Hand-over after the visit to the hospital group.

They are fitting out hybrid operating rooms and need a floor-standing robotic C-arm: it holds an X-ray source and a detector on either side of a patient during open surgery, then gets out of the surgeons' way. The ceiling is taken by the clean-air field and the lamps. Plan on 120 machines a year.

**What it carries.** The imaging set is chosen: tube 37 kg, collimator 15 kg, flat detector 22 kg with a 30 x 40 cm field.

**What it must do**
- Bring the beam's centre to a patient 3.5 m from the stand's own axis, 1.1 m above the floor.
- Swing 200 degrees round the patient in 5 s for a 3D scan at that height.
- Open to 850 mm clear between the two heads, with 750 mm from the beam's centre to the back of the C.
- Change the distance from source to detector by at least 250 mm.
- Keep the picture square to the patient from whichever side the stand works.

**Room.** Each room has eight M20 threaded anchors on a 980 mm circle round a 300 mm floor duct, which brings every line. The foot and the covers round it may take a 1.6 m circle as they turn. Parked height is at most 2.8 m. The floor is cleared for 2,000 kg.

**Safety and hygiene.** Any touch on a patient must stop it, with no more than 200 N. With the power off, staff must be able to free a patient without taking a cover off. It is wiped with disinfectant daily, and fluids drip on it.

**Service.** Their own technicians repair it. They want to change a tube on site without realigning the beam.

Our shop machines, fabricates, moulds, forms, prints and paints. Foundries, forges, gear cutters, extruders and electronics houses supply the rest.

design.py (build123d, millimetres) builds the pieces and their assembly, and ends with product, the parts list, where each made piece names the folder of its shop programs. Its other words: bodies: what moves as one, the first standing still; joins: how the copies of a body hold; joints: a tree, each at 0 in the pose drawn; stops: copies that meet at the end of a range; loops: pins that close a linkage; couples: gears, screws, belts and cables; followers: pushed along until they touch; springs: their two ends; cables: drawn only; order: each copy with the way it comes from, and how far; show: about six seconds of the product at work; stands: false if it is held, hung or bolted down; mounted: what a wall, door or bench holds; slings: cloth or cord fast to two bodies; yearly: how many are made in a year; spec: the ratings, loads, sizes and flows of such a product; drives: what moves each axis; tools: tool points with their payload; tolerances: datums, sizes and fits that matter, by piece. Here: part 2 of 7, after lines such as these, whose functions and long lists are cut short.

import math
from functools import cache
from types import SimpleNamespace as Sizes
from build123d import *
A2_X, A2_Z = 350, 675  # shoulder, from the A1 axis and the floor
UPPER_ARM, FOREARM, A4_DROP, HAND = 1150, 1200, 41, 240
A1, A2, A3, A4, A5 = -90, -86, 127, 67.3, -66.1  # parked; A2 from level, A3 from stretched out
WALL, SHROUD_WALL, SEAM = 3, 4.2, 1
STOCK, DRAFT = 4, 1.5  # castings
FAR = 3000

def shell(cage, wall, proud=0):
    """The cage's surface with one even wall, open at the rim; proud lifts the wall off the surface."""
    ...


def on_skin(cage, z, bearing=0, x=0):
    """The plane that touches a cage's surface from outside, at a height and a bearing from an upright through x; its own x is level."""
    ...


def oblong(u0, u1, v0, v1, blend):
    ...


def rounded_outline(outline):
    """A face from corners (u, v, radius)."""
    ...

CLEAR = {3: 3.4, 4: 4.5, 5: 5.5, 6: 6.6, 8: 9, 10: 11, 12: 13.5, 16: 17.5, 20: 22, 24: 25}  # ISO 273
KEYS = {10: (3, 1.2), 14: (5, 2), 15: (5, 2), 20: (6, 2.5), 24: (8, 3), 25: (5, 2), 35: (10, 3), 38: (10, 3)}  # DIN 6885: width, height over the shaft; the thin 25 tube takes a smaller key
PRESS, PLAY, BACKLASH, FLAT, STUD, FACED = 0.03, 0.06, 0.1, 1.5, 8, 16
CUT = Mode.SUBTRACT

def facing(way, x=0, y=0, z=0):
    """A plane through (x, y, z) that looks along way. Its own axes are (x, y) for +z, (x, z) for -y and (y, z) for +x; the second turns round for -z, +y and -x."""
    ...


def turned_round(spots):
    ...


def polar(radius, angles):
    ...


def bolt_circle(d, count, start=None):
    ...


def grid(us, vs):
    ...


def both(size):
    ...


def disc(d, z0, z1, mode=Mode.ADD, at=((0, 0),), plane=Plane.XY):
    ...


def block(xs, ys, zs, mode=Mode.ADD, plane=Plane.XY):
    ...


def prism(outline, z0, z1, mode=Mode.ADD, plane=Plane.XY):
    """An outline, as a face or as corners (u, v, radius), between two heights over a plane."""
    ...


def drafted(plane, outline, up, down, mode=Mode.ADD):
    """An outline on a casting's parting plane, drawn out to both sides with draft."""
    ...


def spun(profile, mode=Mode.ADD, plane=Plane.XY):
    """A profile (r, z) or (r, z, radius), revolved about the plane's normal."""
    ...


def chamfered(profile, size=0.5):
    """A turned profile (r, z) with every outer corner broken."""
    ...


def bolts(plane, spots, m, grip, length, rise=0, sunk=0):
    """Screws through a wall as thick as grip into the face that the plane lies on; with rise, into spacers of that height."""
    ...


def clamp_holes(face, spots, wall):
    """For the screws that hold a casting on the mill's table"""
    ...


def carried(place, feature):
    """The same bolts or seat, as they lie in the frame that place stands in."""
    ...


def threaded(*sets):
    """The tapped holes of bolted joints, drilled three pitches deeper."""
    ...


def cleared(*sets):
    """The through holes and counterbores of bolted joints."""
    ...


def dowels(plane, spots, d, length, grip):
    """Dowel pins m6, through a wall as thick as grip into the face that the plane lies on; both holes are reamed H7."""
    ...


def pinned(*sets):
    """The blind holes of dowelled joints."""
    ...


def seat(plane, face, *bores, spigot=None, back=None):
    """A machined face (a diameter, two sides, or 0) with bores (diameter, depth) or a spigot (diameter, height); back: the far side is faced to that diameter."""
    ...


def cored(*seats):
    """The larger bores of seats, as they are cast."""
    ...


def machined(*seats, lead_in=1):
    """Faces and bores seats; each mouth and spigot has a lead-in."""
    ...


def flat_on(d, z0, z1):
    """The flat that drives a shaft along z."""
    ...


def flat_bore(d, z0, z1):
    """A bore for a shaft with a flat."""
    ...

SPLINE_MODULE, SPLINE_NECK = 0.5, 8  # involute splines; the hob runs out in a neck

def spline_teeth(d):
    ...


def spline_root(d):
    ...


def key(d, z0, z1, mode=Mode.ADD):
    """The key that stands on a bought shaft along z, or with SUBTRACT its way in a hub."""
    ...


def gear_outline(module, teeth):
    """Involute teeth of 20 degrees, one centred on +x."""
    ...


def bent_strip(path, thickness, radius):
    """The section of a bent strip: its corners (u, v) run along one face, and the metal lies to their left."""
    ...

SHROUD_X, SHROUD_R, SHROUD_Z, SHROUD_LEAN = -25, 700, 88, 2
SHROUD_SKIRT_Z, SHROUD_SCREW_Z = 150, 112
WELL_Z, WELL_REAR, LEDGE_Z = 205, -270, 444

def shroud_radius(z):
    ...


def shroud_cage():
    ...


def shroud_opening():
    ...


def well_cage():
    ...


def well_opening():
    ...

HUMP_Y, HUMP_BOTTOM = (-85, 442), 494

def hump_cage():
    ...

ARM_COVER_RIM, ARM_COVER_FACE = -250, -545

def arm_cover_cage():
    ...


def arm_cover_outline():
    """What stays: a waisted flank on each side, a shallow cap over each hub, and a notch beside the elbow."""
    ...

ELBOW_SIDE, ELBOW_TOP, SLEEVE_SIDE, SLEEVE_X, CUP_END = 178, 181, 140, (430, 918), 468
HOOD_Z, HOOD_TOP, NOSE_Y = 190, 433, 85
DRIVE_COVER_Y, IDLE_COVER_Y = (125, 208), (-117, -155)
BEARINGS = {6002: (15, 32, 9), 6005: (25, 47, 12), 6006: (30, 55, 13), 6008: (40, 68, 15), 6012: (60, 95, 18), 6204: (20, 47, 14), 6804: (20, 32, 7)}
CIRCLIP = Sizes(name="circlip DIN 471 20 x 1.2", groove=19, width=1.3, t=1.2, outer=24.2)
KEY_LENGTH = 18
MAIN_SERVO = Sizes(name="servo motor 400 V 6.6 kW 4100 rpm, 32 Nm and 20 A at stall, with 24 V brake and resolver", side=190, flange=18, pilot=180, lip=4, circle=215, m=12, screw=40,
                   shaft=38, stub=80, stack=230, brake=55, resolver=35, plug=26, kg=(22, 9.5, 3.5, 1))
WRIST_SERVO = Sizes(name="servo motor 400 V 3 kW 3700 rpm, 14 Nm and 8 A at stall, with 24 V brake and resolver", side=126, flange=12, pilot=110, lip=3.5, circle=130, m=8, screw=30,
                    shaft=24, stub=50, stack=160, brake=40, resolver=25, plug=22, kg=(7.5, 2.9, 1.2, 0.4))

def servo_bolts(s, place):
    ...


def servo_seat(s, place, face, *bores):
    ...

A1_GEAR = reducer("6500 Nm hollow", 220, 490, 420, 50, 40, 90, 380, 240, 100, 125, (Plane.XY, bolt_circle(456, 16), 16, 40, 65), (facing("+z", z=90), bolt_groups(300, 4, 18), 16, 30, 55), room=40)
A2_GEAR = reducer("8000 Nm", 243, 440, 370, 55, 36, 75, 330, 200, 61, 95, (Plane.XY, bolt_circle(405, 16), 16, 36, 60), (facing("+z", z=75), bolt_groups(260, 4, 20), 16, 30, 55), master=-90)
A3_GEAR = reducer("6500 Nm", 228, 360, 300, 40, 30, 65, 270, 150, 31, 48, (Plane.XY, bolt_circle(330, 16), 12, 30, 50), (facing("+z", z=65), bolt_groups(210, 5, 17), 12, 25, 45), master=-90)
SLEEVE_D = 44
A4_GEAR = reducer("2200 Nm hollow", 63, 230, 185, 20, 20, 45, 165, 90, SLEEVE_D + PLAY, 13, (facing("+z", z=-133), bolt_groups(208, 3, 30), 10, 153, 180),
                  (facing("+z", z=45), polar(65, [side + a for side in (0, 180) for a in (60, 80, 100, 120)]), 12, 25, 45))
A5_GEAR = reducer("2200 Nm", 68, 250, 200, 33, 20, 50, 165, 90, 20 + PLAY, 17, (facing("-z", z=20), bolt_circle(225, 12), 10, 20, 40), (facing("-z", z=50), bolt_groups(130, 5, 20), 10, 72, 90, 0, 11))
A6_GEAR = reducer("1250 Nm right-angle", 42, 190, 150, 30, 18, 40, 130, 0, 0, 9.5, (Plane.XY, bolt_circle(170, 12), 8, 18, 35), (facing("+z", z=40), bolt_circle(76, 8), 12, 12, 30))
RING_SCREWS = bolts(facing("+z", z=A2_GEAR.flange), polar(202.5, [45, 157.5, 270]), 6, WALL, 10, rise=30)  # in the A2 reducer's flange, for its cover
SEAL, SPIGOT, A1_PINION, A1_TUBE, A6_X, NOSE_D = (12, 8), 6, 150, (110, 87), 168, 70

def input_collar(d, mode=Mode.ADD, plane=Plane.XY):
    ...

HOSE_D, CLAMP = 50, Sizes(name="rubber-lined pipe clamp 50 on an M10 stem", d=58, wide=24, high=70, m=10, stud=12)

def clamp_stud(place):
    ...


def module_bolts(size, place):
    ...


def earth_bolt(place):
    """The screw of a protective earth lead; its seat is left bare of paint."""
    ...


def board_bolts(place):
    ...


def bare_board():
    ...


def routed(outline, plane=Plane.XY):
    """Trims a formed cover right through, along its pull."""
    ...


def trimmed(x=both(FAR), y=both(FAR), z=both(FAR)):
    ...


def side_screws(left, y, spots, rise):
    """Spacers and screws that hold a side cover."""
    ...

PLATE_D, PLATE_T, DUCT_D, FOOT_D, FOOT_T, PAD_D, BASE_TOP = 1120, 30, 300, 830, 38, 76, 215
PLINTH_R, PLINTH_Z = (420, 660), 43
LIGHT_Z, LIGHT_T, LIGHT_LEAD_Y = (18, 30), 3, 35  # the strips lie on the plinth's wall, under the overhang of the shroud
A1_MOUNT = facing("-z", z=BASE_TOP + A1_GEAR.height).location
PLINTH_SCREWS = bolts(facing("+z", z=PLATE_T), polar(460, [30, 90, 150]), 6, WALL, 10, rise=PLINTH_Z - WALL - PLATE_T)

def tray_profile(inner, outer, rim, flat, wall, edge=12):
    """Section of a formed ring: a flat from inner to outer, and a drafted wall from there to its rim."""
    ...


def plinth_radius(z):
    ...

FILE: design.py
LIGHT_TAIL = facing("-x", -math.sqrt(plinth_radius(sum(LIGHT_Z) / 2) ** 2 - LIGHT_LEAD_Y ** 2), LIGHT_LEAD_Y, sum(LIGHT_Z) / 2)


def make_plinth():
    with BuildPart() as p:
        spun(tray_profile(*PLINTH_R, 0, PLINTH_Z, WALL))
        trimmed(y=(SEAM / 2, FAR))
        cleared(PLINTH_SCREWS)
        tail_holes(LIGHT_TAIL)
    return p.part


def light_strip():
    with BuildPart() as p:
        spun([*((plinth_radius(z), z) for z in LIGHT_Z), *((plinth_radius(z) + LIGHT_T, z) for z in LIGHT_Z[::-1])])
        trimmed(y=(5, FAR))
    return p.part


# ---------------------------------------------------------------- carousel, with the A1 and A2 drives
TABLE_R, TABLE_Z, DRUM_R, DRUM_Y = 330, (BASE_TOP + A1_GEAR.height, 388), 232, (-55, 35)
NECK_Y, HORN_Y, HORN_WALL, BUTTRESS_X = (DRUM_Y[0] + 3, DRUM_Y[1] - 3), (-97, DRUM_Y[1] - 3), 18, (112, 136)
HORN_OPENINGS = (56, [(-335, 445), (-425, 535)])  # for its core: diameter, and x and z
A1_MOTOR, A2_MOTOR = facing("-z", 0, A1_PINION, 420).location * Rot(0, 0, 180), facing("-y", A2_X, DRUM_Y[1], A2_Z).location * Rot(0, 0, -90)
A2_MOUNT, A2_HUB = facing("-y", A2_X, DRUM_Y[0], A2_Z).location, facing("-y", y=DRUM_Y[0]).location
BALANCER_PIVOT, BALANCER_LUG, BALANCER_Y, EYE = (-520, 640), 260, -165, Sizes(d=92, wide=24, ball=53, bore=40, ring=28)  # each eye holds a spherical plain bearing GE 40
PIN = Sizes(seat=45, deep=56, collar=(54, 8), washer=(13.5, 44, 4))  # pressed in up to its collar
PIN_FACE = PIN.collar[1] + EYE.ring / 2
REAR_PIN = facing("-y", BALANCER_PIVOT[0], BALANCER_Y + PIN_FACE, BALANCER_PIVOT[1]).location
ARM_PIN = facing("+y", 0, BALANCER_Y - PIN_FACE, BALANCER_LUG).location
PIN_END = PIN.collar[1] + EYE.ring + 0.1  # the washer seats on the pin, and leaves the eye free
PIN_BOLT = bolts(facing("+z", z=PIN_END), [(0, 0)], 12, PIN.washer[2], 25)
PIN_BORE = seat(Plane.XY, 110, (PIN.seat, PIN.deep + 1))
LEG_BEARINGS, LEG_T, LEG_WIDTH, LEG_R, LEG_DROP, SKIRT_R, SKIRT_Z = (22.5, 90, 157.5), 10, 90, 272, 545, (600, 688), 51
LEGS = [Pos(SHROUD_X, 0, 0) * Rot(0, 0, side * a) for side in (1, -1) for a in LEG_BEARINGS]
LEG_BOLTS = bolts(facing("-z", z=TABLE_Z[0]), grid([LEG_R + 12, TABLE_R - 14], both(28)), 8, LEG_T, 20)
WELL_SCREWS = bolts(facing("+z", z=TABLE_Z[0]), grid([512], both(60)), 6, WALL, 10, rise=LEDGE_Z - WALL - TABLE_Z[0])
SKIRT_SCREWS = bolts(facing("-z", z=SKIRT_Z + WALL), [(630, 0)], 6, WALL, 10)
TAB_PLANE = Plane((shroud_radius(SHROUD_SCREW_Z), 0, SHROUD_SCREW_Z), x_dir=(0, 1, 0), z_dir=Vector(1, 0, 0).rotate(Axis.Y, -SHROUD_LEAN))
SHROUD_SCREWS = bolts(TAB_PLANE.offset(-SHROUD_WALL - 20), [(0, 0)], 6, SHROUD_WALL, 12, rise=20)
# A stay on each side leg holds the well, by a rubber foot that also bears the shroud; a mast on the balancer's horn holds both halves of the shroud across their seam.
STAY = Sizes(t=6, wide=50, r=490, z=600, rise=20)
STAY_PLANE = Plane((Rot(0, 0, -90) * Pos(-SHROUD_X, 0, 0)) * on_skin(well_cage(), STAY.z, 90, SHROUD_X).location)
STAY_BOLTS = bolts(facing("+z", z=TABLE_Z[0]), grid([STAY.r - 55, STAY.r - 25], [0]), 8, STAY.t, 16)
STAY_SCREW = bolts(STAY_PLANE.offset(-WALL - STAY.rise), [(0, 0)], 6, WALL, 10, rise=STAY.rise)
SHROUD_FOOT = (24, 40)
MAST = Sizes(t=8, bend=12, wide=60, z=706, x=-400, rise=20)
MAST_BOLTS = bolts(facing("+z", z=MAST.z), grid([-535, -485], both(16)), 8, MAST.t, 25)
SEAM_PLANES = [on_skin(shroud_cage(), z, 180, SHROUD_X) for z in (620, 957)]
SEAM_SCREWS = [bolts(at.offset(-SHROUD_WALL - MAST.rise - 0.3), grid(both(15), [0]), 6, SHROUD_WALL + 0.3, 12, rise=MAST.rise) for at in SEAM_PLANES]
RESCUE, RESCUE_AT = Sizes(d=22, high=16), on_skin(shroud_cage(), 400, 160, SHROUD_X)  # the socket for the brake release pendant, at the back
BRACKET_X, BRACKET_T, BRACKET_HALF = 170, 6, 75
BRACKETS = [Pos(A2_X, 0, A2_Z) * Rot(0, turn, 0) * Pos(-A2_X, 0, -A2_Z) for turn in (0, 90)]
HUMP_BOLTS = bolts(facing("+y", y=DRUM_Y[1], z=A2_Z), grid([BRACKET_X - 22], both(55)), 8, BRACKET_T, 16)
HUMP_SCREWS = bolts(facing("+y", y=HUMP_Y[1] - WALL - 40, z=A2_Z), grid([BRACKET_X + 75], both(40)), 6, WALL, 10, rise=40)
CONVERTER, CONVERTER_AT, RELEASE_AT = (130, 90, 55), Pos(-105, -125, TABLE_Z[1]) * Rot(0, 0, 90), Pos(-165, 100, TABLE_Z[1]) * Rot(0, 0, 90)
CAROUSEL_EARTH = earth_bolt(Pos(-32, -150, TABLE_Z[1]) * Rot(0, 0, 90))
HOSE_LEVEL = 480  # where the hose crosses under the balancer: 18 clear of its rod with the arm right back
CAROUSEL_CLAMP = Pos(0, -180, HOSE_LEVEL - CLAMP.high) * Rot(0, 0, 90)
CAROUSEL_SEATS = Sizes(
    a1=seat(facing("-z", z=TABLE_Z[0]), 2 * (TABLE_R - SHROUD_X) + 10, (A1_GEAR.pilot, A1_GEAR.tail + 1), (A1_TUBE[0], 120)),
    a1_motor=servo_seat(MAIN_SERVO, A1_MOTOR, (210, 210), (70, 70)),
    a2=seat(Plane(A2_MOUNT), 2 * DRUM_R + 4, (A2_GEAR.pilot, A2_GEAR.tail + 1), (70, 90)),
    a2_motor=servo_seat(MAIN_SERVO, A2_MOTOR, 2 * DRUM_R + 4),
    pin=carried(REAR_PIN, PIN_BORE))
CAROUSEL_CLAMPS = clamp_holes(facing("-z", SHROUD_X, 0, TABLE_Z[0] + 7), polar(280, [side * a for side in (1, -1) for a in (36, 54, 126, 144)]), 23)
CAROUSEL_THREADS = Sizes(
    a1=[carried(A1_MOUNT, A1_GEAR.case), *(carried(leg, LEG_BOLTS) for leg in LEGS)],
    top=[servo_bolts(MAIN_SERVO, A1_MOTOR), module_bolts(CONVERTER, CONVERTER_AT), board_bolts(RELEASE_AT), CAROUSEL_EARTH, clamp_stud(CAROUSEL_CLAMP)],
    mast=[MAST_BOLTS],
    a2=[carried(A2_MOUNT, A2_GEAR.case)],
    a2_motor=[servo_bolts(MAIN_SERVO, A2_MOTOR), *(carried(at, HUMP_BOLTS) for at in BRACKETS)])


@cache
def carousel_casting():
    low, high = TABLE_Z[0] - STOCK, TABLE_Z[1]
    (px, pz), parting = BALANCER_PIVOT, facing("-y")
    with BuildPart() as p:
        spun([(0, low), (TABLE_R, low), (TABLE_R, low + 27, 5), (200, low + 32), (0, low + 32)], plane=facing("+z", SHROUD_X))
        spun([(0, low), (A1_GEAR.d / 2 + 3, low), (A1_GEAR.d / 2 + 3, high, 45), (0, high)])
        prism(oblong(-96, 96, A1_PINION - 96, A1_PINION + 96, 24), low + 20, A1_MOTOR.position.Z + STOCK)
        drafted(facing("-y", A2_X, 0, A2_Z), Face(Wire.make_circle(DRUM_R)), STOCK - DRUM_Y[0], DRUM_Y[1] + STOCK)
        drafted(parting, [(85, 350, 0), (290, 320, 10), (450, 468, 0), (A2_X, A2_Z, 0), (116, A2_Z - 20, 0)], -NECK_Y[0], NECK_Y[1])
        prism([(-140, 370, 0), (150, 370, 0), (NECK_Y[1], 540, 0), (NECK_Y[0], 540, 0)], *BUTTRESS_X, plane=facing("+x"))
        horn = [(-130, 360, 0), (-200, 322, 0), (-318, 322, 10), (px - 54, pz - 25, 30), (px - 25, pz + 62, 40), (px + 46, pz + 38, 30)]
        drafted(parting, horn, -HORN_Y[0], HORN_Y[1])
        prism([(-232, 412, 12), (-258, 352, 12), (-314, 352, 12), (px - 10, pz - 55, 12), (px + 50, pz + 2, 12)], HORN_WALL - HORN_Y[1], -HORN_Y[0] - HORN_WALL, CUT, parting)
        disc(HORN_OPENINGS[0], -HORN_Y[1] - 1, 0, CUT, HORN_OPENINGS[1], parting)
        block((-550, -470), both(MAST.wide / 2), (pz + 30, MAST.z))
        drafted(facing("-y", px, 0, pz), Face(Wire.make_circle(52)), STOCK - REAR_PIN.position.Y, DRUM_Y[1] + STOCK)
        spun([(0, -DRUM_Y[1] - STOCK), (30, -DRUM_Y[1] - STOCK), (22, 66, 20), (0, 66)], CUT, facing("-y", px, 0, pz))
        disc(26, CAROUSEL_CLAMPS.grip, FAR, CUT, CAROUSEL_CLAMPS.spots, CAROUSEL_CLAMPS.plane)
        for b in CAROUSEL_THREADS.top[1:]:
            disc(max(18, 2.6 * b.m), -45, 0, at=b.spots, plane=b.plane)
        prism(oblong(*both(75), A1_PINION - 70, A1_PINION + 38, 30), low, high - 4, CUT)
        cored(CAROUSEL_SEATS.a1, CAROUSEL_SEATS.a1_motor, CAROUSEL_SEATS.a2)
    return p.part


def make_carousel():
    with BuildPart() as p:
        add(carousel_casting())
        machined(*vars(CAROUSEL_SEATS).values())
        threaded(*sum(vars(CAROUSEL_THREADS).values(), []))
        cleared(CAROUSEL_CLAMPS)
    return p.part


def leg_path():
    low, foot = TABLE_Z[0] - LEG_T, SKIRT_Z + WALL
    tab = [SHROUD_SCREWS.plane.from_local_coords((0, v)) for v in ((foot - SHROUD_SCREWS.plane.origin.Z) / math.cos(math.radians(SHROUD_LEAN)), 14)]
    return [(LEG_R, low), (LEG_DROP, low), (LEG_DROP, foot), *((t.X, t.Z) for t in tab)]


LEG_CROSSBAR, LEG_BEND = (499, 523, 72), 12


@cache
def make_leg():
    with BuildPart() as p:
        prism(bent_strip(leg_path(), LEG_T, LEG_BEND), *both(LEG_WIDTH / 2), plane=facing("-y"))
        block(LEG_CROSSBAR[:2], both(LEG_CROSSBAR[2]), (TABLE_Z[0] - LEG_T, TABLE_Z[0]))
        cleared(LEG_BOLTS)
        threaded(WELL_SCREWS, SKIRT_SCREWS, SHROUD_SCREWS, STAY_BOLTS)
    return p.part


def along_tab(screws, by):
    """A point (x, z) on the face of a tab, up from its screws."""
    at = screws.plane.from_local_coords((0, by))
    return at.X, at.Z


def tab_meets(screws, x=None, z=None):
    """Where the face of a tab meets an upright or a level."""
    at, up = screws.plane.origin, screws.plane.y_dir
    return along_tab(screws, (z - at.Z) / up.Z if x is None else (x - at.X) / up.X)


def stay_path():
    knee = along_tab(STAY_SCREW, -60)
    return [(STAY.r - 70, TABLE_Z[0]), (STAY.r + 10, TABLE_Z[0]), knee, along_tab(STAY_SCREW, 15)]


def make_stay():
    with BuildPart() as p:
        prism(bent_strip(stay_path(), STAY.t, STAY.t), *both(STAY.wide / 2), plane=facing("-y"))
        cleared(STAY_BOLTS)
        threaded(STAY_SCREW)
    return p.part


def mast_path():
    rear, top = SEAM_SCREWS
    return [along_tab(top, 20), tab_meets(top, x=MAST.x), (MAST.x, MAST.z + MAST.t), tab_meets(rear, z=MAST.z + MAST.t), along_tab(rear, -20)]


def make_mast():
    with BuildPart() as p:
        prism(bent_strip(mast_path(), MAST.t, MAST.bend), *both(MAST.wide / 2), plane=facing("-y"))
        cleared(MAST_BOLTS)
        threaded(*SEAM_SCREWS)
    return p.part


def rubber_foot(d, high, stud=STUD):
    with BuildPart() as p:
        disc(d, 0, high)
        disc(6, -stud, 0)
    return p.part


def make_skirt():
    with BuildPart() as p:
        spun(tray_profile(*SKIRT_R, SHROUD_Z, SKIRT_Z, WALL))
        trimmed(y=(SEAM / 2, FAR))
        cleared(*(carried(Rot(0, 0, a), SKIRT_SCREWS) for a in LEG_BEARINGS))
    return p.part


def one_side(left):
    """Shroud and well part on their middle plane, so that they go on from the sides"""
    return (SEAM / 2, FAR) if left else (-FAR, -SEAM / 2)


def shroud_screws(left):
    seam = [Sizes(**{**vars(b), "spots": [spot for spot in b.spots if (b.plane.from_local_coords(spot).Y > 0) == left]}) for b in SEAM_SCREWS]
    return [*(carried(leg, SHROUD_SCREWS) for leg in (LEGS[:3] if left else LEGS[3:])), *seam]


def well_screws(left):
    front, side = LEGS[:2] if left else LEGS[3:5]
    return [carried(front, WELL_SCREWS), carried(side, STAY_SCREW)]


def make_shroud(left):
    with BuildPart() as p:
        add(shell(shroud_cage(), SHROUD_WALL))
        trimmed(y=one_side(left))
        routed(shroud_opening())
        cleared(*shroud_screws(left))
        if left:
            disc(RESCUE.d + 0.5, -SHROUD_WALL - 1, 1, CUT, plane=RESCUE_AT)
    return p.part


def make_well(left):
    with BuildPart() as p:
        add(shell(well_cage(), WALL))
        trimmed(x=(WELL_REAR, FAR), y=one_side(left))
        routed(well_opening())
        cleared(*well_screws(left))
    return p.part


def hump_bracket_path():
    end = HUMP_SCREWS.plane.origin.Y - BRACKET_T
    return [(BRACKET_X - 40, DRUM_Y[1]), (BRACKET_X + BRACKET_T, DRUM_Y[1]), (BRACKET_X + BRACKET_T, end), (BRACKET_X + 90, end)]


def make_hump_bracket():
    with BuildPart() as p:
        prism(bent_strip(hump_bracket_path(), BRACKET_T, BRACKET_T), A2_Z - BRACKET_HALF, A2_Z + BRACKET_HALF)
        cleared(HUMP_BOLTS)
        threaded(HUMP_SCREWS)
    return p.part


def make_hump():
    with BuildPart() as p:
        add(shell(hump_cage(), WALL))
        trimmed(z=(HUMP_BOTTOM, FAR))
        cleared(*(carried(at, HUMP_SCREWS) for at in BRACKETS))
    return p.part


def shoulder_ring_profile():
    return tray_profile(A2_GEAR.pilot / 2 + 4, A2_GEAR.d / 2 + 7, A2_GEAR.flange - 8, RING_SCREWS.plane.origin.Z + RING_SCREWS.rise + WALL, WALL, 8)


def make_shoulder_ring():
    """Over the screws of the A2 reducer."""
    with BuildPart() as p:
        spun(shoulder_ring_profile())
        cleared(RING_SCREWS)
    return p.part


def make_brake_release_board():
    return bare_board()


# ---------------------------------------------------------------- balancer
def balancer_ends(a2):
    lug = (Pos(A2_X, 0, A2_Z) * Rot(0, a2, 0) * Pos(0, BALANCER_Y, BALANCER_LUG)).position
    return Vector(BALANCER_PIVOT[0], BALANCER_Y, BALANCER_PIVOT[1]), lug


BALANCER_SPAN = (lambda a, b: b - a)(*balancer_ends(A2))
BALANCER = Plane(balancer_ends(A2)[0], x_dir=(0, 1, 0), z_dir=BALANCER_SPAN).location
BARREL, PISTON, BALANCER_ROD, BALANCER_STROKE = (120, 70, 480), (90, 110, 140), 35, (-6, 310)

def balancer_eye(z):
    """The bearing's ball is drawn in one with its eye"""
    axis = facing("+x", z=z)
    disc(EYE.d, *both(EYE.wide / 2), plane=axis)
    spun([(0, -EYE.ring / 2), (EYE.ball / 2 - 4, -EYE.ring / 2), (EYE.ball / 2 + 4, 0, 26), (EYE.ball / 2 - 4, EYE.ring / 2), (0, EYE.ring / 2)], plane=axis)
    disc(EYE.bore, *both(EYE.ring), CUT, plane=axis)


def balancer_barrel():
    d, start, end = BARREL
    with BuildPart() as p:
        spun([(0, start), (d / 2, start, 10), (d / 2, end, 10), (0, end)])
        block(both(EYE.wide / 2 - 1), both(30), (30, start))
        balancer_eye(0)
        disc(PISTON[0] + PLAY, PISTON[1] + BALANCER_STROKE[0], PISTON[2] + BALANCER_STROKE[1], CUT)
        disc(BALANCER_ROD + PLAY, PISTON[2], end, CUT)
    return p.part


def balancer_rod():
    with BuildPart() as p:
        disc(*PISTON)
        disc(BALANCER_ROD, PISTON[2], BALANCER_SPAN.length - 55)
        block(both(EYE.wide / 2 - 1), both(24), (BALANCER_SPAN.length - 60, BALANCER_SPAN.length - 30))
        balancer_eye(BALANCER_SPAN.length)
    return p.part


def pin_profile():
    shank, (collar, high), r = (PIN.seat + PRESS) / 2, PIN.collar, (EYE.bore - PRESS) / 2
    return chamfered([(0, -PIN.deep), (shank, -PIN.deep), (shank, 0), (collar / 2, 0), (collar / 2, high), (r, high), (r, PIN_END), (0, PIN_END)], 1)


@cache
def make_pivot_pin():
    with BuildPart() as p:
        spun(pin_profile())
        threaded(PIN_BOLT)
    return p.part


# ---------------------------------------------------------------- upper arm
ARM_SECTIONS = [(0, -240, -138, 196), (230, -320, -142, 182), (550, -380, -188, 150), (850, -380, -214, 130), (UPPER_ARM, -296, -222, 146)]  # x, outer y, inner y, half width
ARM_WALL, RIB_X, RIB_Y, RIB_HALF = 13, (470, 930), -425, 16
ELBOW_Y = (-150, 135)
A3_MOUNT, A3_HUB = facing("-y", y=ELBOW_Y[0]).location, facing("-y", UPPER_ARM, ELBOW_Y[0]).location
SHOULDER_HUB = Sizes(x=0, d=410, cup=310, face=DRUM_Y[0] - A2_GEAR.height, outer=-245, gear=A2_GEAR)
ELBOW_HUB = Sizes(x=UPPER_ARM, d=310, cup=256, face=ELBOW_Y[0] - A3_GEAR.height, outer=-300, gear=A3_GEAR)
HUB_SEATS = [seat(facing("+y", h.x, h.face), h.d + 4, (h.gear.spigot, h.gear.hub.grip), back=h.cup - 16) for h in (SHOULDER_HUB, ELBOW_HUB)]
LUG_SEAT = carried(ARM_PIN, seat(Plane.XY, 100, (PIN.seat, ARM_PIN.position.Y - SHOULDER_HUB.outer + 1)))
ARM_COVER_SCREWS = bolts(facing("-y", y=RIB_Y), grid([500, 700, 900], [0]), 6, WALL, 10, rise=RIB_Y - ARM_COVER_FACE - WALL)
ARM_LANES = {"hose": (-460, 45, 50), "motors": (-440, -45, 26), "signals": (-430, -75, 10)}  # y, z and diameter of what runs up the arm
SADDLE_X, SADDLE_T, SADDLE_TOP = 600, 25, ARM_COVER_FACE + WALL + 1.5
SADDLE_BOLT = bolts(facing("-y", y=RIB_Y), [(0, 0)], 8, 58, 70, sunk=RIB_Y - SADDLE_TOP - 58)
ARM_EARTH = earth_bolt(facing("-y", 570, RIB_Y).location * Rot(0, 0, 180))
ARM_BEND = facing("-y", SADDLE_X + 24, ARM_LANES["hose"][0] + CLAMP.high, ARM_LANES["hose"][1]).location * Rot(0, 0, -8)  # above the saddle the hose turns toward the rib
ARM_CLAMP = ARM_BEND * Pos(24, 0, 0)  # the slack loop over the elbow begins here
RIB_THREADS = [ARM_COVER_SCREWS, ARM_EARTH, clamp_stud(ARM_CLAMP), carried(Pos(SADDLE_X, 0, 0), SADDLE_BOLT)]


def arm_loft(wall, mode):
    """The arm's beam, or its hollow; its sides have draft from the parting at z = 0."""
    sections = []
    for x, outer, inner, h in ARM_SECTIONS:
        a, b, h, lean = outer + wall, inner - wall, h - wall, h * math.tan(math.radians(2))
        sections.append(facing("+x", x).location * rounded_outline([(a, 0, 0), (a + lean, -h, 30 - wall), (b - lean, -h, 16 - wall), (b, 0, 0), (b - lean, h, 16 - wall), (a + lean, h, 30 - wall)]).face())
    loft(sections, mode=mode)


@cache
def upper_arm_casting():
    with BuildPart() as p:
        arm_loft(0, Mode.ADD)
        prism([(RIB_X[0] - 90, -340, 0), (RIB_X[0], RIB_Y, 20), (RIB_X[1], RIB_Y, 20), (RIB_X[1] + 70, -335, 0)], *both(RIB_HALF))
        disc(26, -16, 0, plane=Plane(ARM_CLAMP))
        arm_loft(ARM_WALL, CUT)
        for h in (SHOULDER_HUB, ELBOW_HUB):
            disc(h.d, -h.face - STOCK, -h.outer, plane=facing("-y", h.x))
        prism([(-90, 170, 0), (90, 170, 0), (28, BALANCER_LUG + 46, 30), (-28, BALANCER_LUG + 46, 30)], -ARM_PIN.position.Y - STOCK, -SHOULDER_HUB.outer, plane=facing("-y"))
        for h in (SHOULDER_HUB, ELBOW_HUB):
            floor = h.gear.hub.grip - h.face + STOCK
            disc(h.cup, floor, FAR, CUT, plane=facing("-y", h.x))
            block((h.x - h.d / 2 * (h.x > 0) - 8 * (h.x > 0), h.x + (h.d / 2 + 8) * (h.x == 0)), (-floor - 4, h.outer + 20), both(70), CUT)
        cored(*HUB_SEATS)
    return p.part


def make_upper_arm():
    with BuildPart() as p:
        add(upper_arm_casting())
        machined(*HUB_SEATS, LUG_SEAT)
        cleared(carried(A2_HUB, A2_GEAR.hub), carried(A3_HUB, A3_GEAR.hub))
        threaded(*RIB_THREADS)
    return p.part


def saddle_outline():
    """Astride the rib: hose and harness snap into its mouths, and its back stays just clear of the cover."""
    foot = RIB_Y + 13
    with BuildSketch(mode=Mode.PRIVATE) as outline:
        add(rounded_outline([(foot, -92, 4), (foot, 82, 4), (-500, 82, 15), (SADDLE_TOP, 45, 10), (SADDLE_TOP, -45, 10), (-450, -92, 15)]))
        add(rounded_outline(oblong(RIB_Y, 0, *both(RIB_HALF + 1), 0)), mode=CUT)
        for y, z, d in ARM_LANES.values():
            with Locations((y, z)):
                Circle(d / 2, mode=CUT)
                Rectangle(100, 0.85 * d, align=(Align.MIN, Align.CENTER), mode=CUT)
    return outline.sketch


@cache
def make_saddle():
    with BuildPart() as p:
        prism(saddle_outline(), *both(SADDLE_T / 2), plane=facing("+x"))
        cleared(SADDLE_BOLT)
    return p.part


def make_arm_cover():
    with BuildPart() as p:
        add(shell(arm_cover_cage(), WALL))
        prism(arm_cover_outline(), -FAR, FAR, Mode.INTERSECT, facing("-y"))
        cleared(ARM_COVER_SCREWS)
    return p.part

# ---------------------------------------------------------------- elbow housing and forearm; under the covers
ELBOW_X, ELBOW_Z, ELBOW_WALL, ELBOW_STOCK, HOOD_PLATE_T = 215, (-190, HOOD_Z - 8), 22, 5.6, 8
A4_AXIS = facing("+x", z=-A4_DROP).location  # z runs down the forearm
A3_MOTOR = facing("-y", y=ELBOW_Y[1]).location * Rot(0, 0, 180)
MODULE, PINION, WHEEL, GEAR_WIDTH, SHAFT_D, ROD_D, TUBE_D = 2, 22, 63, 18, 20, 15, (25, 16)
SHAFT_R = MODULE * (PINION + WHEEL) / 2
FOREARM_X, FOREARM_R, FOREARM_WALL, FLANGE, FOREARM_PILOT, CASE_D, CASE_PILOT, CASE_X, BULKHEAD_T = 702, 112, 9, (276, 25), 214, 240, 226, 835, 26
SOCKET_X, SOCKET_DEPTH, CROSS_PIN = FOREARM_X - 30, 40, (6, 30, 14)  # in the pinion shafts, for the long shafts; the pin: diameter, length, and depth in the socket
SHAFT_X = (-160, SOCKET_X + SOCKET_DEPTH - 1)
SOCKET_PIN = dowels(facing("+x", z=CROSS_PIN[2]), [(0, 0)], *CROSS_PIN[:2], CROSS_PIN[1] / 2)
THROAT_R, SHAFT_WAY, STEADY_T, SHIM_T = 92, 38, 20, 2
ROOM_X = (FOREARM_X + BULKHEAD_T, FOREARM_X + BULKHEAD_T + 63)  # the gear room holds 0.35 l of semi-fluid gear grease, NLGI 00
STEADY_D, STEADY_X = 212, ELBOW_X - SPIGOT - STEADY_T  # the steady plate keeps the long shafts from whirling at full speed
STEADY_BOLTS = bolts(facing("-z"), polar(99.5, [90, 210, 330]), 6, STEADY_T, 30)
STEADY_FACE = A4_AXIS * Pos(0, 0, ELBOW_X - SPIGOT)
LINES = {axis: (bearing, ROOM_X[0] + SHIM_T + k * (GEAR_WIDTH + SHIM_T)) for k, (axis, bearing) in enumerate((("A5", 210), ("A6", 330), ("A4", 90)))}  # each wrist drive: bearing of its shaft, and where its gears begin
A4_MOUNT, A4_HUB = A4_AXIS * Pos(0, 0, CASE_X), facing("+x", CASE_X - FOREARM).location
SHAFT_SPOTS = polar(SHAFT_R, [bearing for bearing, _ in LINES.values()])
KEY_HOLES, KEY_HOLE = [(-140, y + 16) for y, _ in SHAFT_SPOTS], 20  # in the elbow's floor, for the key to the couplings' clamp screws
FOREARM_BOLTS = bolts(Plane(A4_AXIS).offset(ELBOW_X), polar(126, [90 * k + a for k in range(4) for a in (35, 55)]), 12, FLANGE[1], 45)
HOOD_PLATE_BOLTS = bolts(facing("+z", z=ELBOW_Z[1]), grid([-150, 0, 150], [-133, 123]), 8, HOOD_PLATE_T, 25)
ELBOW_STUDS = [(190, -160), (-190, -160), (190, 150), (-190, 150)]


def shaft_line(axis):
    """Frame of a wrist motor's shaft, turned so that its pinion meshes."""
    bearing = LINES[axis][0]
    return A4_AXIS * Pos(*polar(SHAFT_R, [bearing])[0]) * Rot(0, 0, bearing + 180 + 180 / PINION)


def centre_line(axis):
    return A4_AXIS * Rot(0, 0, LINES[axis][0])


def wrist_motor(axis):
    return A4_AXIS * Pos(*polar(SHAFT_R, [LINES[axis][0]])[0], -ELBOW_X) * Rot(0, 0, -90)


CUP_SCREWS = bolts(facing("+y", y=ELBOW_Y[1]), polar(104, [0, 90, 180]), 6, WALL, 10, rise=CUP_END - WALL - ELBOW_Y[1])


def elbow_screws(left):
    return side_screws(left, abs(ELBOW_Y[left]), ELBOW_STUDS, ELBOW_SIDE - WALL - abs(ELBOW_Y[left]))


def sleeve_screws(left):
    return side_screws(left, SLEEVE_SIDE - WALL - 20, grid([480, 630], [-A4_DROP]), 20)


ELBOW_SEATS = Sizes(
    a3=seat(Plane(A3_MOUNT), (460, 400), (A3_GEAR.pilot, A3_GEAR.tail)),
    a3_motor=servo_seat(MAIN_SERVO, A3_MOTOR, (460, 400), (80, 30)),
    front=seat(facing("+x", ELBOW_X), (320, 400)),
    forearm=seat(Plane(A4_AXIS).offset(ELBOW_X), 0, (FOREARM_PILOT, ELBOW_WALL + 2)),
    rear=seat(facing("-x", -ELBOW_X), (320, 400)),
    top=seat(facing("+z", z=ELBOW_Z[1]), (460, 320)))
WRIST_MOTOR_SEATS = [carried(wrist_motor(axis), seat(facing("-z"), 0, (WRIST_SERVO.pilot, ELBOW_WALL + 2))) for axis in LINES]
ELBOW_THREADS = Sizes(
    a3=[carried(A3_MOUNT, A3_GEAR.case), elbow_screws(False)],
    a3_motor=[servo_bolts(MAIN_SERVO, A3_MOTOR), elbow_screws(True), CUP_SCREWS],
    front=[FOREARM_BOLTS],
    rear=[servo_bolts(WRIST_SERVO, wrist_motor(axis)) for axis in LINES],
    top=[HOOD_PLATE_BOLTS])
ELBOW_CLAMPS = Sizes(side=clamp_holes(facing("+y", y=ELBOW_Y[0] + 35), grid(both(150), both(135)), 35),
                     front=clamp_holes(facing("-x", ELBOW_X - ELBOW_WALL, 0, -A4_DROP), turned_round(polar(119, [90, 225, 315])), ELBOW_WALL),
                     floor=clamp_holes(facing("+z", z=ELBOW_Z[0] + 14), grid(both(100), both(80)), 16))
CLAMP_WAY, CLAMP_WAYS = 20, [(facing("+y", y=ELBOW_Y[1]), ELBOW_CLAMPS.side.spots, 25), (facing("+z", z=ELBOW_Z[1]), ELBOW_CLAMPS.floor.spots, 16)]  # in the wall over those screws: face, spots and wall


@cache
def elbow_casting():
    spare, inner = ELBOW_STOCK, ELBOW_X - ELBOW_WALL
    with BuildPart() as p:
        drafted(facing("-y"), oblong(*both(ELBOW_X + spare), ELBOW_Z[0] - STOCK, ELBOW_Z[1] + spare, 34), STOCK - ELBOW_Y[0], ELBOW_Y[1] + STOCK)
        trimmed(x=(-ELBOW_X - STOCK, FAR), z=(ELBOW_Z[0] - 2, FAR))
        prism(oblong(*both(inner), ELBOW_Z[0] + 14, ELBOW_Z[1] - 16, 26), 25 - ELBOW_Y[1], -ELBOW_Y[0] - 35, CUT, facing("-y"))
        cored(*vars(ELBOW_SEATS).values(), *WRIST_MOTOR_SEATS)
    return p.part


def make_elbow_housing():
    with BuildPart() as p:
        add(elbow_casting())
        machined(*vars(ELBOW_SEATS).values(), *WRIST_MOTOR_SEATS)
        threaded(*sum(vars(ELBOW_THREADS).values(), []))
        disc(KEY_HOLE, ELBOW_Z[0] - STOCK, ELBOW_Z[0] + 16, CUT, KEY_HOLES)
        cleared(*vars(ELBOW_CLAMPS).values())
        for face, spots, wall in CLAMP_WAYS:
            disc(CLAMP_WAY, -wall - 1, 0, CUT, spots, face)
    return p.part


FOREARM_SEATS = Sizes(rear=seat(facing("-x", ELBOW_X, 0, -A4_DROP), FLANGE[0] + 4, spigot=(FOREARM_PILOT, SPIGOT)),
                      front=seat(Plane(A4_AXIS).offset(FOREARM_X - 5), CASE_D + 4, spigot=(CASE_PILOT, 5)))


@cache
def forearm_casting():
    start, end, throat, bore = ELBOW_X - SPIGOT - STOCK, FOREARM_X + STOCK, THROAT_R, FOREARM_R - FOREARM_WALL
    with BuildPart() as p:
        spun([(throat, start), (FLANGE[0] / 2, start), (FLANGE[0] / 2, ELBOW_X + FLANGE[1]), (FOREARM_R, ELBOW_X + FLANGE[1], 3), (FOREARM_R, end - 80), (CASE_D / 2, end - 55),
              (CASE_D / 2, end), (throat, end), (throat, end - 45), (bore, end - 70), (bore, start + 60), (throat, start + 35)], plane=Plane(A4_AXIS))
        disc(SHAFT_WAY, start, end, CUT, SHAFT_SPOTS, Plane(A4_AXIS))
        for left in (False, True):
            b = sleeve_screws(left)
            for spot in b.spots:
                drafted(Plane(b.plane.location * Pos(*spot, -18)), Face(Wire.make_circle(13)), 18, 0)
    return p.part


def make_forearm():
    with BuildPart() as p:
        add(forearm_casting())
        machined(*vars(FOREARM_SEATS).values())
        cleared(FOREARM_BOLTS)
        threaded(carried(A4_MOUNT, A4_GEAR.case), carried(STEADY_FACE, STEADY_BOLTS), sleeve_screws(False), sleeve_screws(True))
    return p.part


def journal(number):
    """A shaft as it is ground for a bearing."""
    return BEARINGS[number][0] + PRESS / 2


def bearing_seat(plane, number, beyond, depth):
    """A bearing's seat, and behind its shoulder a smaller bore."""
    return seat(plane, 0, BEARINGS[number][1:], (beyond, depth))


SHAFT_SEAL = (30, 42, 7)
BULKHEAD_SEATS = [bearing_seat(facing("+z", z=BULKHEAD_T), 6002, 28, BEARINGS[6002][2] + 2), *(bearing_seat(facing("+z", *spot, BULKHEAD_T), 6006, 48, BEARINGS[6006][2] + 2) for spot in SHAFT_SPOTS)]
SEAL_SEATS = [seat(facing("-z", *spot), 0, SHAFT_SEAL[1:], (36, BULKHEAD_T - BEARINGS[6006][2])) for spot in SHAFT_SPOTS]
DOWEL_PLAY, DOWEL_POSITION = 0.03, 0.03  # where holes can't be reamed together, one piece slides over the dowels
CASE_DOWELS = dowels(facing("+z", z=BULKHEAD_T), polar(104, [15, 165]), 8, 20, 10)
CASE_DOWEL_HOLES = dowels(facing("-z", z=BULKHEAD_T), turned_round(CASE_DOWELS.spots), CASE_DOWELS.d + DOWEL_PLAY, 20, 10)


def bulkhead_profile():
    """It lies on the forearm's spigot."""
    return chamfered([(0, 0), (CASE_PILOT / 2, 0), (CASE_PILOT / 2, -4.5), (CASE_D / 2, -4.5), (CASE_D / 2, BULKHEAD_T), (0, BULKHEAD_T)])


def make_bearing_plate():
    with BuildPart() as p:
        spun(bulkhead_profile())
        machined(*BULKHEAD_SEATS, *SEAL_SEATS, lead_in=0.5)
        disc(CLEAR[A4_GEAR.case.m], 0, BULKHEAD_T, CUT, A4_GEAR.case.spots)
        pinned(CASE_DOWELS)
    return p.part


NEEDLE = (26, 20)  # HK 2020
STEADY_SEATS = [seat(facing("+z", *spot, STEADY_T), 0, (NEEDLE[0] - PRESS, STEADY_T)) for spot in SHAFT_SPOTS]


def steady_profile():
    return chamfered([(30, 0), (STEADY_D / 2, 0), (STEADY_D / 2, STEADY_T), (30, STEADY_T)])


def make_steady_plate():
    with BuildPart() as p:
        spun(steady_profile())
        machined(*STEADY_SEATS, lead_in=0.5)
        cleared(carried(Pos(0, 0, STEADY_T), STEADY_BOLTS))
    return p.part


# The case's screws run in its solid wall, outside the O-ring; its floor carries the front bearing of each pinion.
ROOM_D, LOBE_D, WEB_BORE, ROOM_FLOOR, CORD, CORD_GROOVE, PILOT_CORD = 138, 52, 66, ROOM_X[1] - FOREARM_X, 2, (2.5, 1.6), (2.5, 3.2, 2)  # the pilot's O-ring: cord, and width and depth of its room
FRONT_SEATS = [bearing_seat(facing("-z", *spot, ROOM_FLOOR), 6204, 40, BEARINGS[6204][2] + 2) for spot in SHAFT_SPOTS]
PLUG = Sizes(name="screw plug DIN 906 M10 x 1", m=10, pitch=1, length=8, drill=9)
PLUGS = [Rot(0, 0, bearing) * facing("+x", CASE_D / 2, 0, (BULKHEAD_T + ROOM_FLOOR) / 2).location for bearing in (45, 255)]  # filler and drain


def gear_case_profile():
    length, pilot, (_, wide, deep) = CASE_X - FOREARM_X, A4_GEAR.pilot / 2, PILOT_CORD
    tail = length - A4_GEAR.tail - 2
    return chamfered([(ROOM_D / 2, BULKHEAD_T), (CASE_D / 2, BULKHEAD_T), (CASE_D / 2, length), (pilot + wide, length), (pilot + wide, length - deep), (pilot, length - deep), (pilot, tail),
                      (WEB_BORE / 2, tail), (WEB_BORE / 2, ROOM_FLOOR), (ROOM_D / 2, ROOM_FLOOR)])


def cord_path(aside=0.0):
    """The line of the O-ring round the gear room, or one beside it."""
    with BuildSketch(mode=Mode.PRIVATE) as outline:
        Circle(ROOM_D / 2 + 4 + aside)
        with Locations(*SHAFT_SPOTS):
            Circle(LOBE_D / 2 + 4 + aside)
        corners = [v for v in outline.vertices() if abs(Vector(v).length - ROOM_D / 2 - 4 - aside) < 0.01 and abs(v.Y) > 0.01]
        fillet(corners, 8 - aside)
    return outline.sketch


def make_gear_case():
    with BuildPart() as p:
        spun(gear_case_profile())
        disc(LOBE_D, BULKHEAD_T, ROOM_FLOOR, CUT, SHAFT_SPOTS)
        machined(*FRONT_SEATS, lead_in=0.5)
        prism(cord_path(CORD_GROOVE[0] / 2) - cord_path(-CORD_GROOVE[0] / 2), BULKHEAD_T, BULKHEAD_T + CORD_GROOVE[1], CUT)
        disc(CLEAR[A4_GEAR.case.m], 0, FAR, CUT, A4_GEAR.case.spots)
        pinned(CASE_DOWEL_HOLES)
        for at in PLUGS:
            disc(PLUG.m, -PLUG.length - 4, 0, CUT, plane=Plane(at))
            disc(PLUG.drill, (ROOM_D - CASE_D) / 2 - 2, 0, CUT, plane=Plane(at))
    return p.part


def case_cord():
    path = cord_path().wire()
    with BuildPart() as p:
        with BuildSketch(Plane(path @ 0, z_dir=path % 0)):
            Circle(CORD / 2)
        sweep(path=path)
    return p.part


def screw_plug():
    with BuildPart() as p:
        disc(PLUG.m, -PLUG.length - 0.5, -0.5)
        with BuildSketch():
            RegularPolygon(2.5, 6, major_radius=False)
        extrude(amount=-4.5, mode=CUT)
    return p.part


PINION_PLAY = 0.02  # the gearboxes of lift and collimator bear no pressing: each pinion slides onto its keyed shaft, and retaining compound keeps it there


def gear_blank(module, teeth, width, bore, hub=None, recess=None, play=-PRESS):
    """hub: its diameter and the gear's whole length; recess: diameter and depth of a bearing's seat in its back; play: on its shaft."""
    tip, r = module * (teeth / 2 + 1), (bore + play) / 2
    front = [(hub[0] / 2, width), (hub[0] / 2, hub[1]), (r, hub[1])] if hub else [(r, width)]
    back = [(r, recess[1]), (recess[0] / 2, recess[1]), (recess[0] / 2, 0)] if recess else [(r, 0)]
    return chamfered([*back, (tip, 0), (tip, width), *front])


def spur_gear(module, teeth, width, bore, hub=None, recess=None, play=-PRESS):
    with BuildPart() as p:
        spun(gear_blank(module, teeth, width, bore, hub, recess, play))
        prism(gear_outline(module, teeth), 0, FAR, Mode.INTERSECT)
        key(bore, 0, FAR, CUT)
    return p.part


@cache
def make_pinion():
    return spur_gear(MODULE, PINION, GEAR_WIDTH, SHAFT_D, play=PINION_PLAY)


# The wheels run in one another: each carries the bearing of the one before it, and the stack is shimmed between the bearing plate and the A4 reducer's input.
TUBE_X, TUBE_BEARING_X, STUB = LINES["A6"][1] + BEARINGS[6002][2] + 1, LINES["A6"][1] + 30, (35, 793, 811)  # the stub of the A4 reducer's input: diameter, from and to
TUBE_SEAT = BEARINGS[6005][1] + 0.02  # the A4 wheel slides over the tube's bearing as the case is closed, and retaining compound keeps the ring from creeping
WHEELS = {"A5": (ROD_D,), "A6": (TUBE_D[0], (39, TUBE_BEARING_X - LINES["A6"][1]), BEARINGS[6002][1:]),
          "A4": (STUB[0], (62, STUB[2] - LINES["A4"][1]), (TUBE_SEAT, TUBE_BEARING_X + BEARINGS[6005][2] - LINES["A4"][1]))}


def make_wheel(axis):
    return spur_gear(MODULE, WHEEL, GEAR_WIDTH, *WHEELS[axis])


def pinion_shaft_profile(axis):
    """From the socket's mouth: seal track and rear bearing, body with the teeth, and the front bearing."""
    rear, front, teeth = ROOM_X[0] - SOCKET_X, ROOM_X[1] - SOCKET_X, LINES[axis][1] - SOCKET_X
    (track, pin), body, tip, end = (journal(number) / 2 for number in (6006, 6204)), 17, MODULE * (PINION / 2 + 1), front + BEARINGS[6204][2]
    return chamfered([(SHAFT_D / 2, 0), (track, 0), (track, rear), (body, rear), (body, teeth), (tip, teeth), (tip, teeth + GEAR_WIDTH), (13, teeth + GEAR_WIDTH), (13, front),
                      (pin, front), (pin, end), (0, end), (0, SOCKET_DEPTH), (SHAFT_D / 2, SOCKET_DEPTH)])


def make_pinion_shaft(axis):
    with BuildPart() as p:
        spun(pinion_shaft_profile(axis))
        prism(gear_outline(MODULE, PINION), 0, FAR, Mode.INTERSECT)
        disc(CROSS_PIN[0], *both(CROSS_PIN[1]), CUT, plane=facing("+x", z=CROSS_PIN[2]))
    return p.part


# Each bevel stage is a bought pair of case-hardened spiral mitre gears, module 3 with 20 teeth: 32 N m held and 71 N m at a stop, against 58 N m for life.
BEVEL_X = {"A5": -212, "A6": -228}  # where the cones meet, from the wrist's centre
MITRE = Sizes(d=60, tip=64.2, toe=21, back=38)
PULLEY_Y, PULLEY = {"A5": 181, "A6": -127}, Sizes(teeth=22, pitch=8, d=54.4, width=21, belt=3)
ROD_X, ROD_END = ROOM_X[0] - BEARINGS[6002][2], FOREARM + BEVEL_X["A5"] + MITRE.back + BEARINGS[6005][2]
# Rod and tube drive their mitre gears by splines: the flanks of the rod bear 7 MPa in holding and 17 MPa at a stop.
TUBE_END, TUBE_SPLINE, ROD_SPLINE = FOREARM + BEVEL_X["A6"] - MITRE.toe, *(MITRE.back - MITRE.toe + BEARINGS[number][2] + 1 for number in (6008, 6005))
SHAFTS = Sizes(  # diameter, bore, length, key seat from and to, flat from and to, place of a cross pin, length of a spline
    side=(SHAFT_D, 0, SHAFT_X[1] - SHAFT_X[0], None, (0, 40), SOCKET_X + CROSS_PIN[2] - SHAFT_X[0]),
    rod=(ROD_D, 0, ROD_END - ROD_X, (LINES["A5"][1] - ROD_X, LINES["A5"][1] - ROD_X + KEY_LENGTH), None, None, ROD_SPLINE),
    tube=(*TUBE_D, TUBE_END - TUBE_X, (1, 1 + KEY_LENGTH), None, None, TUBE_SPLINE))


def spline_neck(d, end):
    """The section (r, z) of the neck behind a spline that begins at end."""
    r, root = d / 2, spline_root(d) / 2 - 0.05
    return [(r, end - SPLINE_NECK - 6), (root, end - SPLINE_NECK - 3), (root, end - 3), (r, end)]


@cache
def make_shaft(d, bore, length, keyway, flat=None, pin=None, spline=None):
    with BuildPart() as p:
        spun(chamfered([(0, 0), (d / 2, 0), *(spline_neck(d, length - spline) if spline else []), (d / 2, length), (0, length)]))
        if spline:
            prism(Face(Wire.make_circle(d)) - gear_outline(SPLINE_MODULE, spline_teeth(d)), length - spline - SPLINE_NECK / 2, length, CUT)
        if bore:
            disc(bore, 0, length, CUT)
        if keyway:
            width, proud = KEYS[d]
            with BuildSketch(facing("+x", d / 2 + proud, 0, sum(keyway) / 2)):
                SlotOverall(keyway[1] - keyway[0], width, rotation=90)
            extrude(amount=-width, mode=CUT)
        if flat:
            flat_on(d, *flat)
        if pin:
            disc(CROSS_PIN[0], *both(d), CUT, plane=facing("+x", z=pin))
    return p.part


def coupling():
    s, joint = WRIST_SERVO, SHAFT_X[0] + ELBOW_X
    with BuildPart() as p:
        spun([(0, 14), (23, 14), (23, 42), (20, 44), (20, 60), (23, 62), (23, 90), (0, 90)])
        disc(s.shaft, 0, s.stub, CUT)
        key(s.shaft, 0, s.stub, CUT)
        flat_bore(SHAFT_D, joint, 90)
    return p.part


def a4_input():
    start, shoulder = STUB[1] - CASE_X, STUB[2] - CASE_X
    with BuildPart() as p:
        disc(STUB[0], start, shoulder)
        disc(SLEEVE_D, shoulder, A4_GEAR.height)
        input_collar(SLEEVE_D)
        key(STUB[0], start, shoulder)
        disc(TUBE_D[0] + 2, start, A4_GEAR.height, CUT)
    return p.part


# ---------------------------------------------------------------- wrist; under the covers
FORK_HALF, CHEEK_Y, CHEEK_R, FORK_BLOCK, HEAD_HALF, HEAD_R, HEAD_BACK, HEAD_BORE = 45, 99, 132, -138, 95, 98, -90, 120
FORK_FACE = CASE_X + A4_GEAR.height - FOREARM
A5_MOUNT, A6_MOUNT = facing("-y", y=HEAD_HALF + A5_GEAR.height).location, facing("+x", A6_X).location
BEVELS = {"A5": facing("+y", BEVEL_X["A5"]).location, "A6": facing("-y", BEVEL_X["A6"]).location}
BEVEL_FACE = {"A5": DRIVE_COVER_Y[0], "A6": -IDLE_COVER_Y[0]}
IDLE = facing("-y", y=IDLE_COVER_Y[0]).location
DRIVE_COVER_SCREWS = side_screws(True, DRIVE_COVER_Y[0], grid([-128], both(47)), DRIVE_COVER_Y[1] - WALL - DRIVE_COVER_Y[0])
IDLE_COVER_SCREWS = side_screws(False, -IDLE_COVER_Y[0], grid([-60, -165], [0]), IDLE_COVER_Y[0] - WALL - IDLE_COVER_Y[1])
# With the A5 axis upright, the idle cheek bears the C's tilt. The trunnion is screwed to the floor of its seat in the head, and its flange is threaded for a puller
IDLE_EYE = Sizes(d=116, y=CHEEK_Y - 1, seat=17, shoulder=87)
TRUNNION = Sizes(d=BEARINGS[6012][0], length=42, flange=BEARINGS[6012][2] - IDLE_EYE.seat, top=7, room=0.2)  # from the cheek's face; room: behind the thin ball bearing
TRUNNION_END, PULLER = -TRUNNION.length - TRUNNION.room, Sizes(m=70, pitch=1.5, length=TRUNNION.top - TRUNNION.flange)
TRUNNION_BOLTS = bolts(facing("+z", z=TRUNNION_END), bolt_circle(45, 8), 6, TRUNNION.flange - TRUNNION_END, 60, sunk=PULLER.length)
TENSIONER = Sizes(post=20, hub=44, roller=PULLEY.d, flange=60, throw=13.5, push=7, x={"A5": -138, "A6": -115})  # push: how far it presses the belt out; 13.5 takes up 1.5 mm of belt
QUILL, QUILL_SEAL, QUILL_CORD = Sizes(d=68, flange=92, t=8, bore=41, groove=(64, 3.4, 8)), (20, 47, 7), (63, 2.5)  # its O-ring's groove: diameter, width, and depth under the flange
BEVEL_ROOM = (72, BEVEL_X["A6"] - MITRE.back + 3, BEVEL_X["A5"] + MITRE.back - 3)  # diameter, from and to; it holds 0.2 l of the same grease
COLLAR = Sizes(x=(-279, -267, -259), d=(216, 176))  # the stepped ring that closes the sleeve's mouth
COLLAR_BOLTS = bolts(facing("+z", z=FORK_HALF), grid([-270], both(50)), 6, 14, 25, sunk=40)


def tensioner_bolt(axis):
    rise = abs(PULLEY_Y[axis]) - BEVEL_FACE[axis]
    length = 10 * round((rise + 24) / 10)
    return bolts(facing("+z", TENSIONER.x[axis], 0, BEVEL_FACE[axis]), [(0, 0)], 8, length - 12, length, sunk=rise + PULLEY.width + 14 - length)


def bevel_bolts(axis):
    return bolts(facing("+z", z=BEVEL_FACE[axis]), bolt_circle(80, 4), 5, 3, 12, sunk=QUILL.t - 3)

FORK_SEATS = Sizes(
    drive=seat(facing("+y", -75, DRIVE_COVER_Y[0]), (440, 280)),
    a5=seat(facing("+y", y=DRIVE_COVER_Y[0]), 0, (A5_GEAR.pilot, DRIVE_COVER_Y[0] - CHEEK_Y + 1)),
    a5_bevel=seat(Plane(BEVELS["A5"]).offset(BEVEL_FACE["A5"]), 0, (QUILL.d, BEVEL_FACE["A5"] - MITRE.toe)),
    idle=seat(facing("-y", -115, IDLE_COVER_Y[0]), (350, IDLE_EYE.d + 4)),
    bearing=seat(Plane(IDLE), 0, (BEARINGS[6012][1], IDLE_EYE.seat), (IDLE_EYE.shoulder, -IDLE_COVER_Y[0] - IDLE_EYE.y + 1)),
    a6_bevel=seat(Plane(BEVELS["A6"]).offset(BEVEL_FACE["A6"]), 0, (QUILL.d, BEVEL_FACE["A6"] - MITRE.toe)),
    a4=seat(facing("-x", FORK_FACE), A4_GEAR.carrier + 4, (A4_GEAR.spigot, SPIGOT + 1)),
    a4_cord=seat(facing("-x", FORK_FACE), 0, (A4_GEAR.spigot + 2 * PILOT_CORD[1], PILOT_CORD[2])),
    tube=seat(facing("-x", FORK_FACE + SPIGOT + 1), 0, (BEARINGS[6008][1], BEVEL_X["A6"] - MITRE.back - FORK_FACE - SPIGOT - 1), (MITRE.tip + 0.8, BEVEL_ROOM[1] - FORK_FACE - SPIGOT)),
    rod=seat(facing("-x", BEVEL_X["A5"] + MITRE.back), 0, BEARINGS[6005][1:], (40, BEARINGS[6005][2] + 2)),
    rod_face=seat(facing("-x", BEVEL_ROOM[2] - 1), 0, (50, 4)))
PLAIN_SEATS = ("a4_cord", "rod", "rod_face")
FORK_THREADS = Sizes(drive=[carried(A5_MOUNT, A5_GEAR.case), carried(BEVELS["A5"], bevel_bolts("A5")), DRIVE_COVER_SCREWS, carried(facing("+y").location, tensioner_bolt("A5"))],
                     idle=[carried(BEVELS["A6"], bevel_bolts("A6")), IDLE_COVER_SCREWS, carried(facing("-y").location, tensioner_bolt("A6"))],
                     collar=[carried(turn, COLLAR_BOLTS) for turn in (Rot(0, 0, 0), Rot(180, 0, 0))])


@cache
def fork_casting():
    collar, drive, idle = FORK_FACE + A4_GEAR.hub.grip, DRIVE_COVER_Y[0] + STOCK, IDLE_COVER_Y[0] - STOCK
    with BuildPart() as p:
        disc(A4_GEAR.carrier, FORK_FACE - STOCK, collar, plane=facing("+x"))
        drafted(Plane.XY, [(collar - 4, -62, 0), (-276, -76, 10), (-276, idle, 12), (FORK_BLOCK - 14, idle, 0), (FORK_BLOCK - 14, drive, 0), (-276, drive, 12), (-276, 76, 10), (collar - 4, 62, 0)],
                FORK_HALF, FORK_HALF)
        prism([(-170, -FORK_HALF, 0), (FORK_BLOCK - 14, -FORK_HALF, 0), (FORK_BLOCK, -24, 10), (FORK_BLOCK, 24, 10), (FORK_BLOCK - 14, FORK_HALF, 0), (-170, FORK_HALF, 0)], -drive, -idle, plane=facing("-y"))
        prism(oblong(-170, 0, *both(FORK_HALF), 0), CHEEK_Y, -idle, plane=facing("-y"))
        disc(IDLE_EYE.d, IDLE_EYE.y, -idle, plane=facing("-y"))
        prism([(-200, -FORK_HALF, 0), (-50, -CHEEK_R + 11, 0), (-50, CHEEK_R - 11, 0), (-200, FORK_HALF, 0)], -drive, -CHEEK_Y, plane=facing("-y"))
        disc(2 * CHEEK_R, -drive, -CHEEK_Y, plane=facing("-y"))
        cored(FORK_SEATS.a5, FORK_SEATS.bearing, FORK_SEATS.a5_bevel, FORK_SEATS.a6_bevel)
        spun([(0, BEVEL_ROOM[1]), (BEVEL_ROOM[0] / 2, BEVEL_ROOM[1], 3), (BEVEL_ROOM[0] / 2, BEVEL_ROOM[2], 3), (0, BEVEL_ROOM[2])], CUT, facing("+x"))
        disc(MITRE.tip - 2 * STOCK, FORK_FACE - STOCK, BEVEL_ROOM[1], CUT, plane=facing("+x"))
    return p.part


def make_wrist_fork():
    with BuildPart() as p:
        add(fork_casting())
        machined(*(cut for name, cut in vars(FORK_SEATS).items() if name not in PLAIN_SEATS))
        machined(*(vars(FORK_SEATS)[name] for name in PLAIN_SEATS), lead_in=0)
        cleared(carried(A4_HUB, A4_GEAR.hub))
        threaded(*sum(vars(FORK_THREADS).values(), []))
    return p.part


HEAD_SEATS = Sizes(
    drive=seat(facing("+y", 40, HEAD_HALF), (280, 210)), a5=seat(facing("+y", y=HEAD_HALF), 0, (A5_GEAR.spigot, SPIGOT + 1)),
    idle=seat(facing("-y", 40, -HEAD_HALF), (280, 210)), trunnion=seat(facing("-y", y=-HEAD_HALF), 0, (TRUNNION.d, IDLE_COVER_Y[0] + HEAD_HALF - TRUNNION_END), (28, 42)),
    a6=seat(Plane(A6_MOUNT), 2 * HEAD_R + 4, (A6_GEAR.pilot, A6_GEAR.tail + 1), (HEAD_BORE + 2 * STOCK, A6_GEAR.tail + 6)))


@cache
def head_casting():
    with BuildPart() as p:
        disc(2 * HEAD_R, *both(HEAD_HALF + STOCK), plane=facing("-y"))
        disc(2 * HEAD_R - 2, 0, A6_X + STOCK, plane=facing("+x"))
        trimmed(x=(HEAD_BACK, FAR))
        spun([(0, -60), (HEAD_BORE / 2, -60, 25), (HEAD_BORE / 2, A6_X), (0, A6_X)], CUT, facing("+x"))
        spun([(0, -HEAD_BORE / 2 + 2), (76, -HEAD_BORE / 2 + 2, 12), (76, HEAD_BORE / 2 + 4, 12), (0, HEAD_BORE / 2 + 4)], CUT, facing("+y", 4))
        cored(HEAD_SEATS.a6)
    return p.part


def make_wrist_head():
    with BuildPart() as p:
        add(head_casting())
        machined(*vars(HEAD_SEATS).values())
        threaded(carried(A5_MOUNT, A5_GEAR.hub), carried(A6_MOUNT, A6_GEAR.case), carried(IDLE, TRUNNION_BOLTS))
    return p.part


def trunnion_profile():
    """A needle bearing takes the belt's pull, and a ball bearing, shut in by the head, holds the cross shaft along its axis."""
    r, spigot, cup, (_, d, width) = journal(6012) / 2, (TRUNNION.d - PLAY) / 2, (NEEDLE[0] - PRESS) / 2, BEARINGS[6804]
    end, shoulder, flange, top = TRUNNION_END, width - TRUNNION.length, TRUNNION.flange, TRUNNION.top
    return chamfered([(d / 2, end), (spigot, end), (spigot, -IDLE_EYE.seat - 1), (r, -IDLE_EYE.seat), (r, flange), (PULLER.m / 2, flange), (PULLER.m / 2, top), (cup, top),
                      (cup, top - NEEDLE[1]), (11, top - NEEDLE[1]), (11, shoulder + 3), (14.5, shoulder + 3), (14.5, shoulder), (d / 2, shoulder)])


def make_trunnion():
    with BuildPart() as p:
        spun(trunnion_profile())
        cleared(TRUNNION_BOLTS)
    return p.part


def quill_stack(axis):
    """Along a bevel stage's output, from where the cones meet: the two bearings, the circlip and the seal."""
    seal = abs(PULLEY_Y[axis]) - 2 - QUILL_SEAL[2]
    outer = seal - 4 - BEARINGS[6204][2]
    return Sizes(inner=MITRE.back, outer=outer, clip=outer + BEARINGS[6204][2], seal=seal, end=abs(PULLEY_Y[axis]) + PULLEY.width)


def quill_profile(axis):
    at, face, r, (_, d, width), (groove, wide, under) = quill_stack(axis), BEVEL_FACE[axis], (QUILL.d - PLAY) / 2, BEARINGS[6204], QUILL.groove
    top, flange = at.seal + QUILL_SEAL[2], face + QUILL.t
    neck = [(QUILL.flange / 2, flange), (28, flange), (28, top)] if top > flange else [(QUILL.flange / 2, top)]
    body = chamfered([(d / 2, at.inner), (r, at.inner), (r, face), (QUILL.flange / 2, face), *neck, (d / 2, top), (d / 2, at.outer), (QUILL.bore / 2, at.outer),
                      (QUILL.bore / 2, at.inner + width), (d / 2, at.inner + width)])
    k = body.index((r, face))
    return [*body[:k], (r, face - under - wide), (groove / 2, face - under - wide), (groove / 2, face - under), (r, face - under), *body[k:]]


def make_quill(axis):
    with BuildPart() as p:
        spun(quill_profile(axis))
        cleared(bevel_bolts(axis))
    return p.part


def grooved(r, *starts):
    """The points of circlip grooves along a shaft."""
    return [p for z in starts for p in ((r, z), (CIRCLIP.groove / 2, z), (CIRCLIP.groove / 2, z + CIRCLIP.width), (r, z + CIRCLIP.width))]
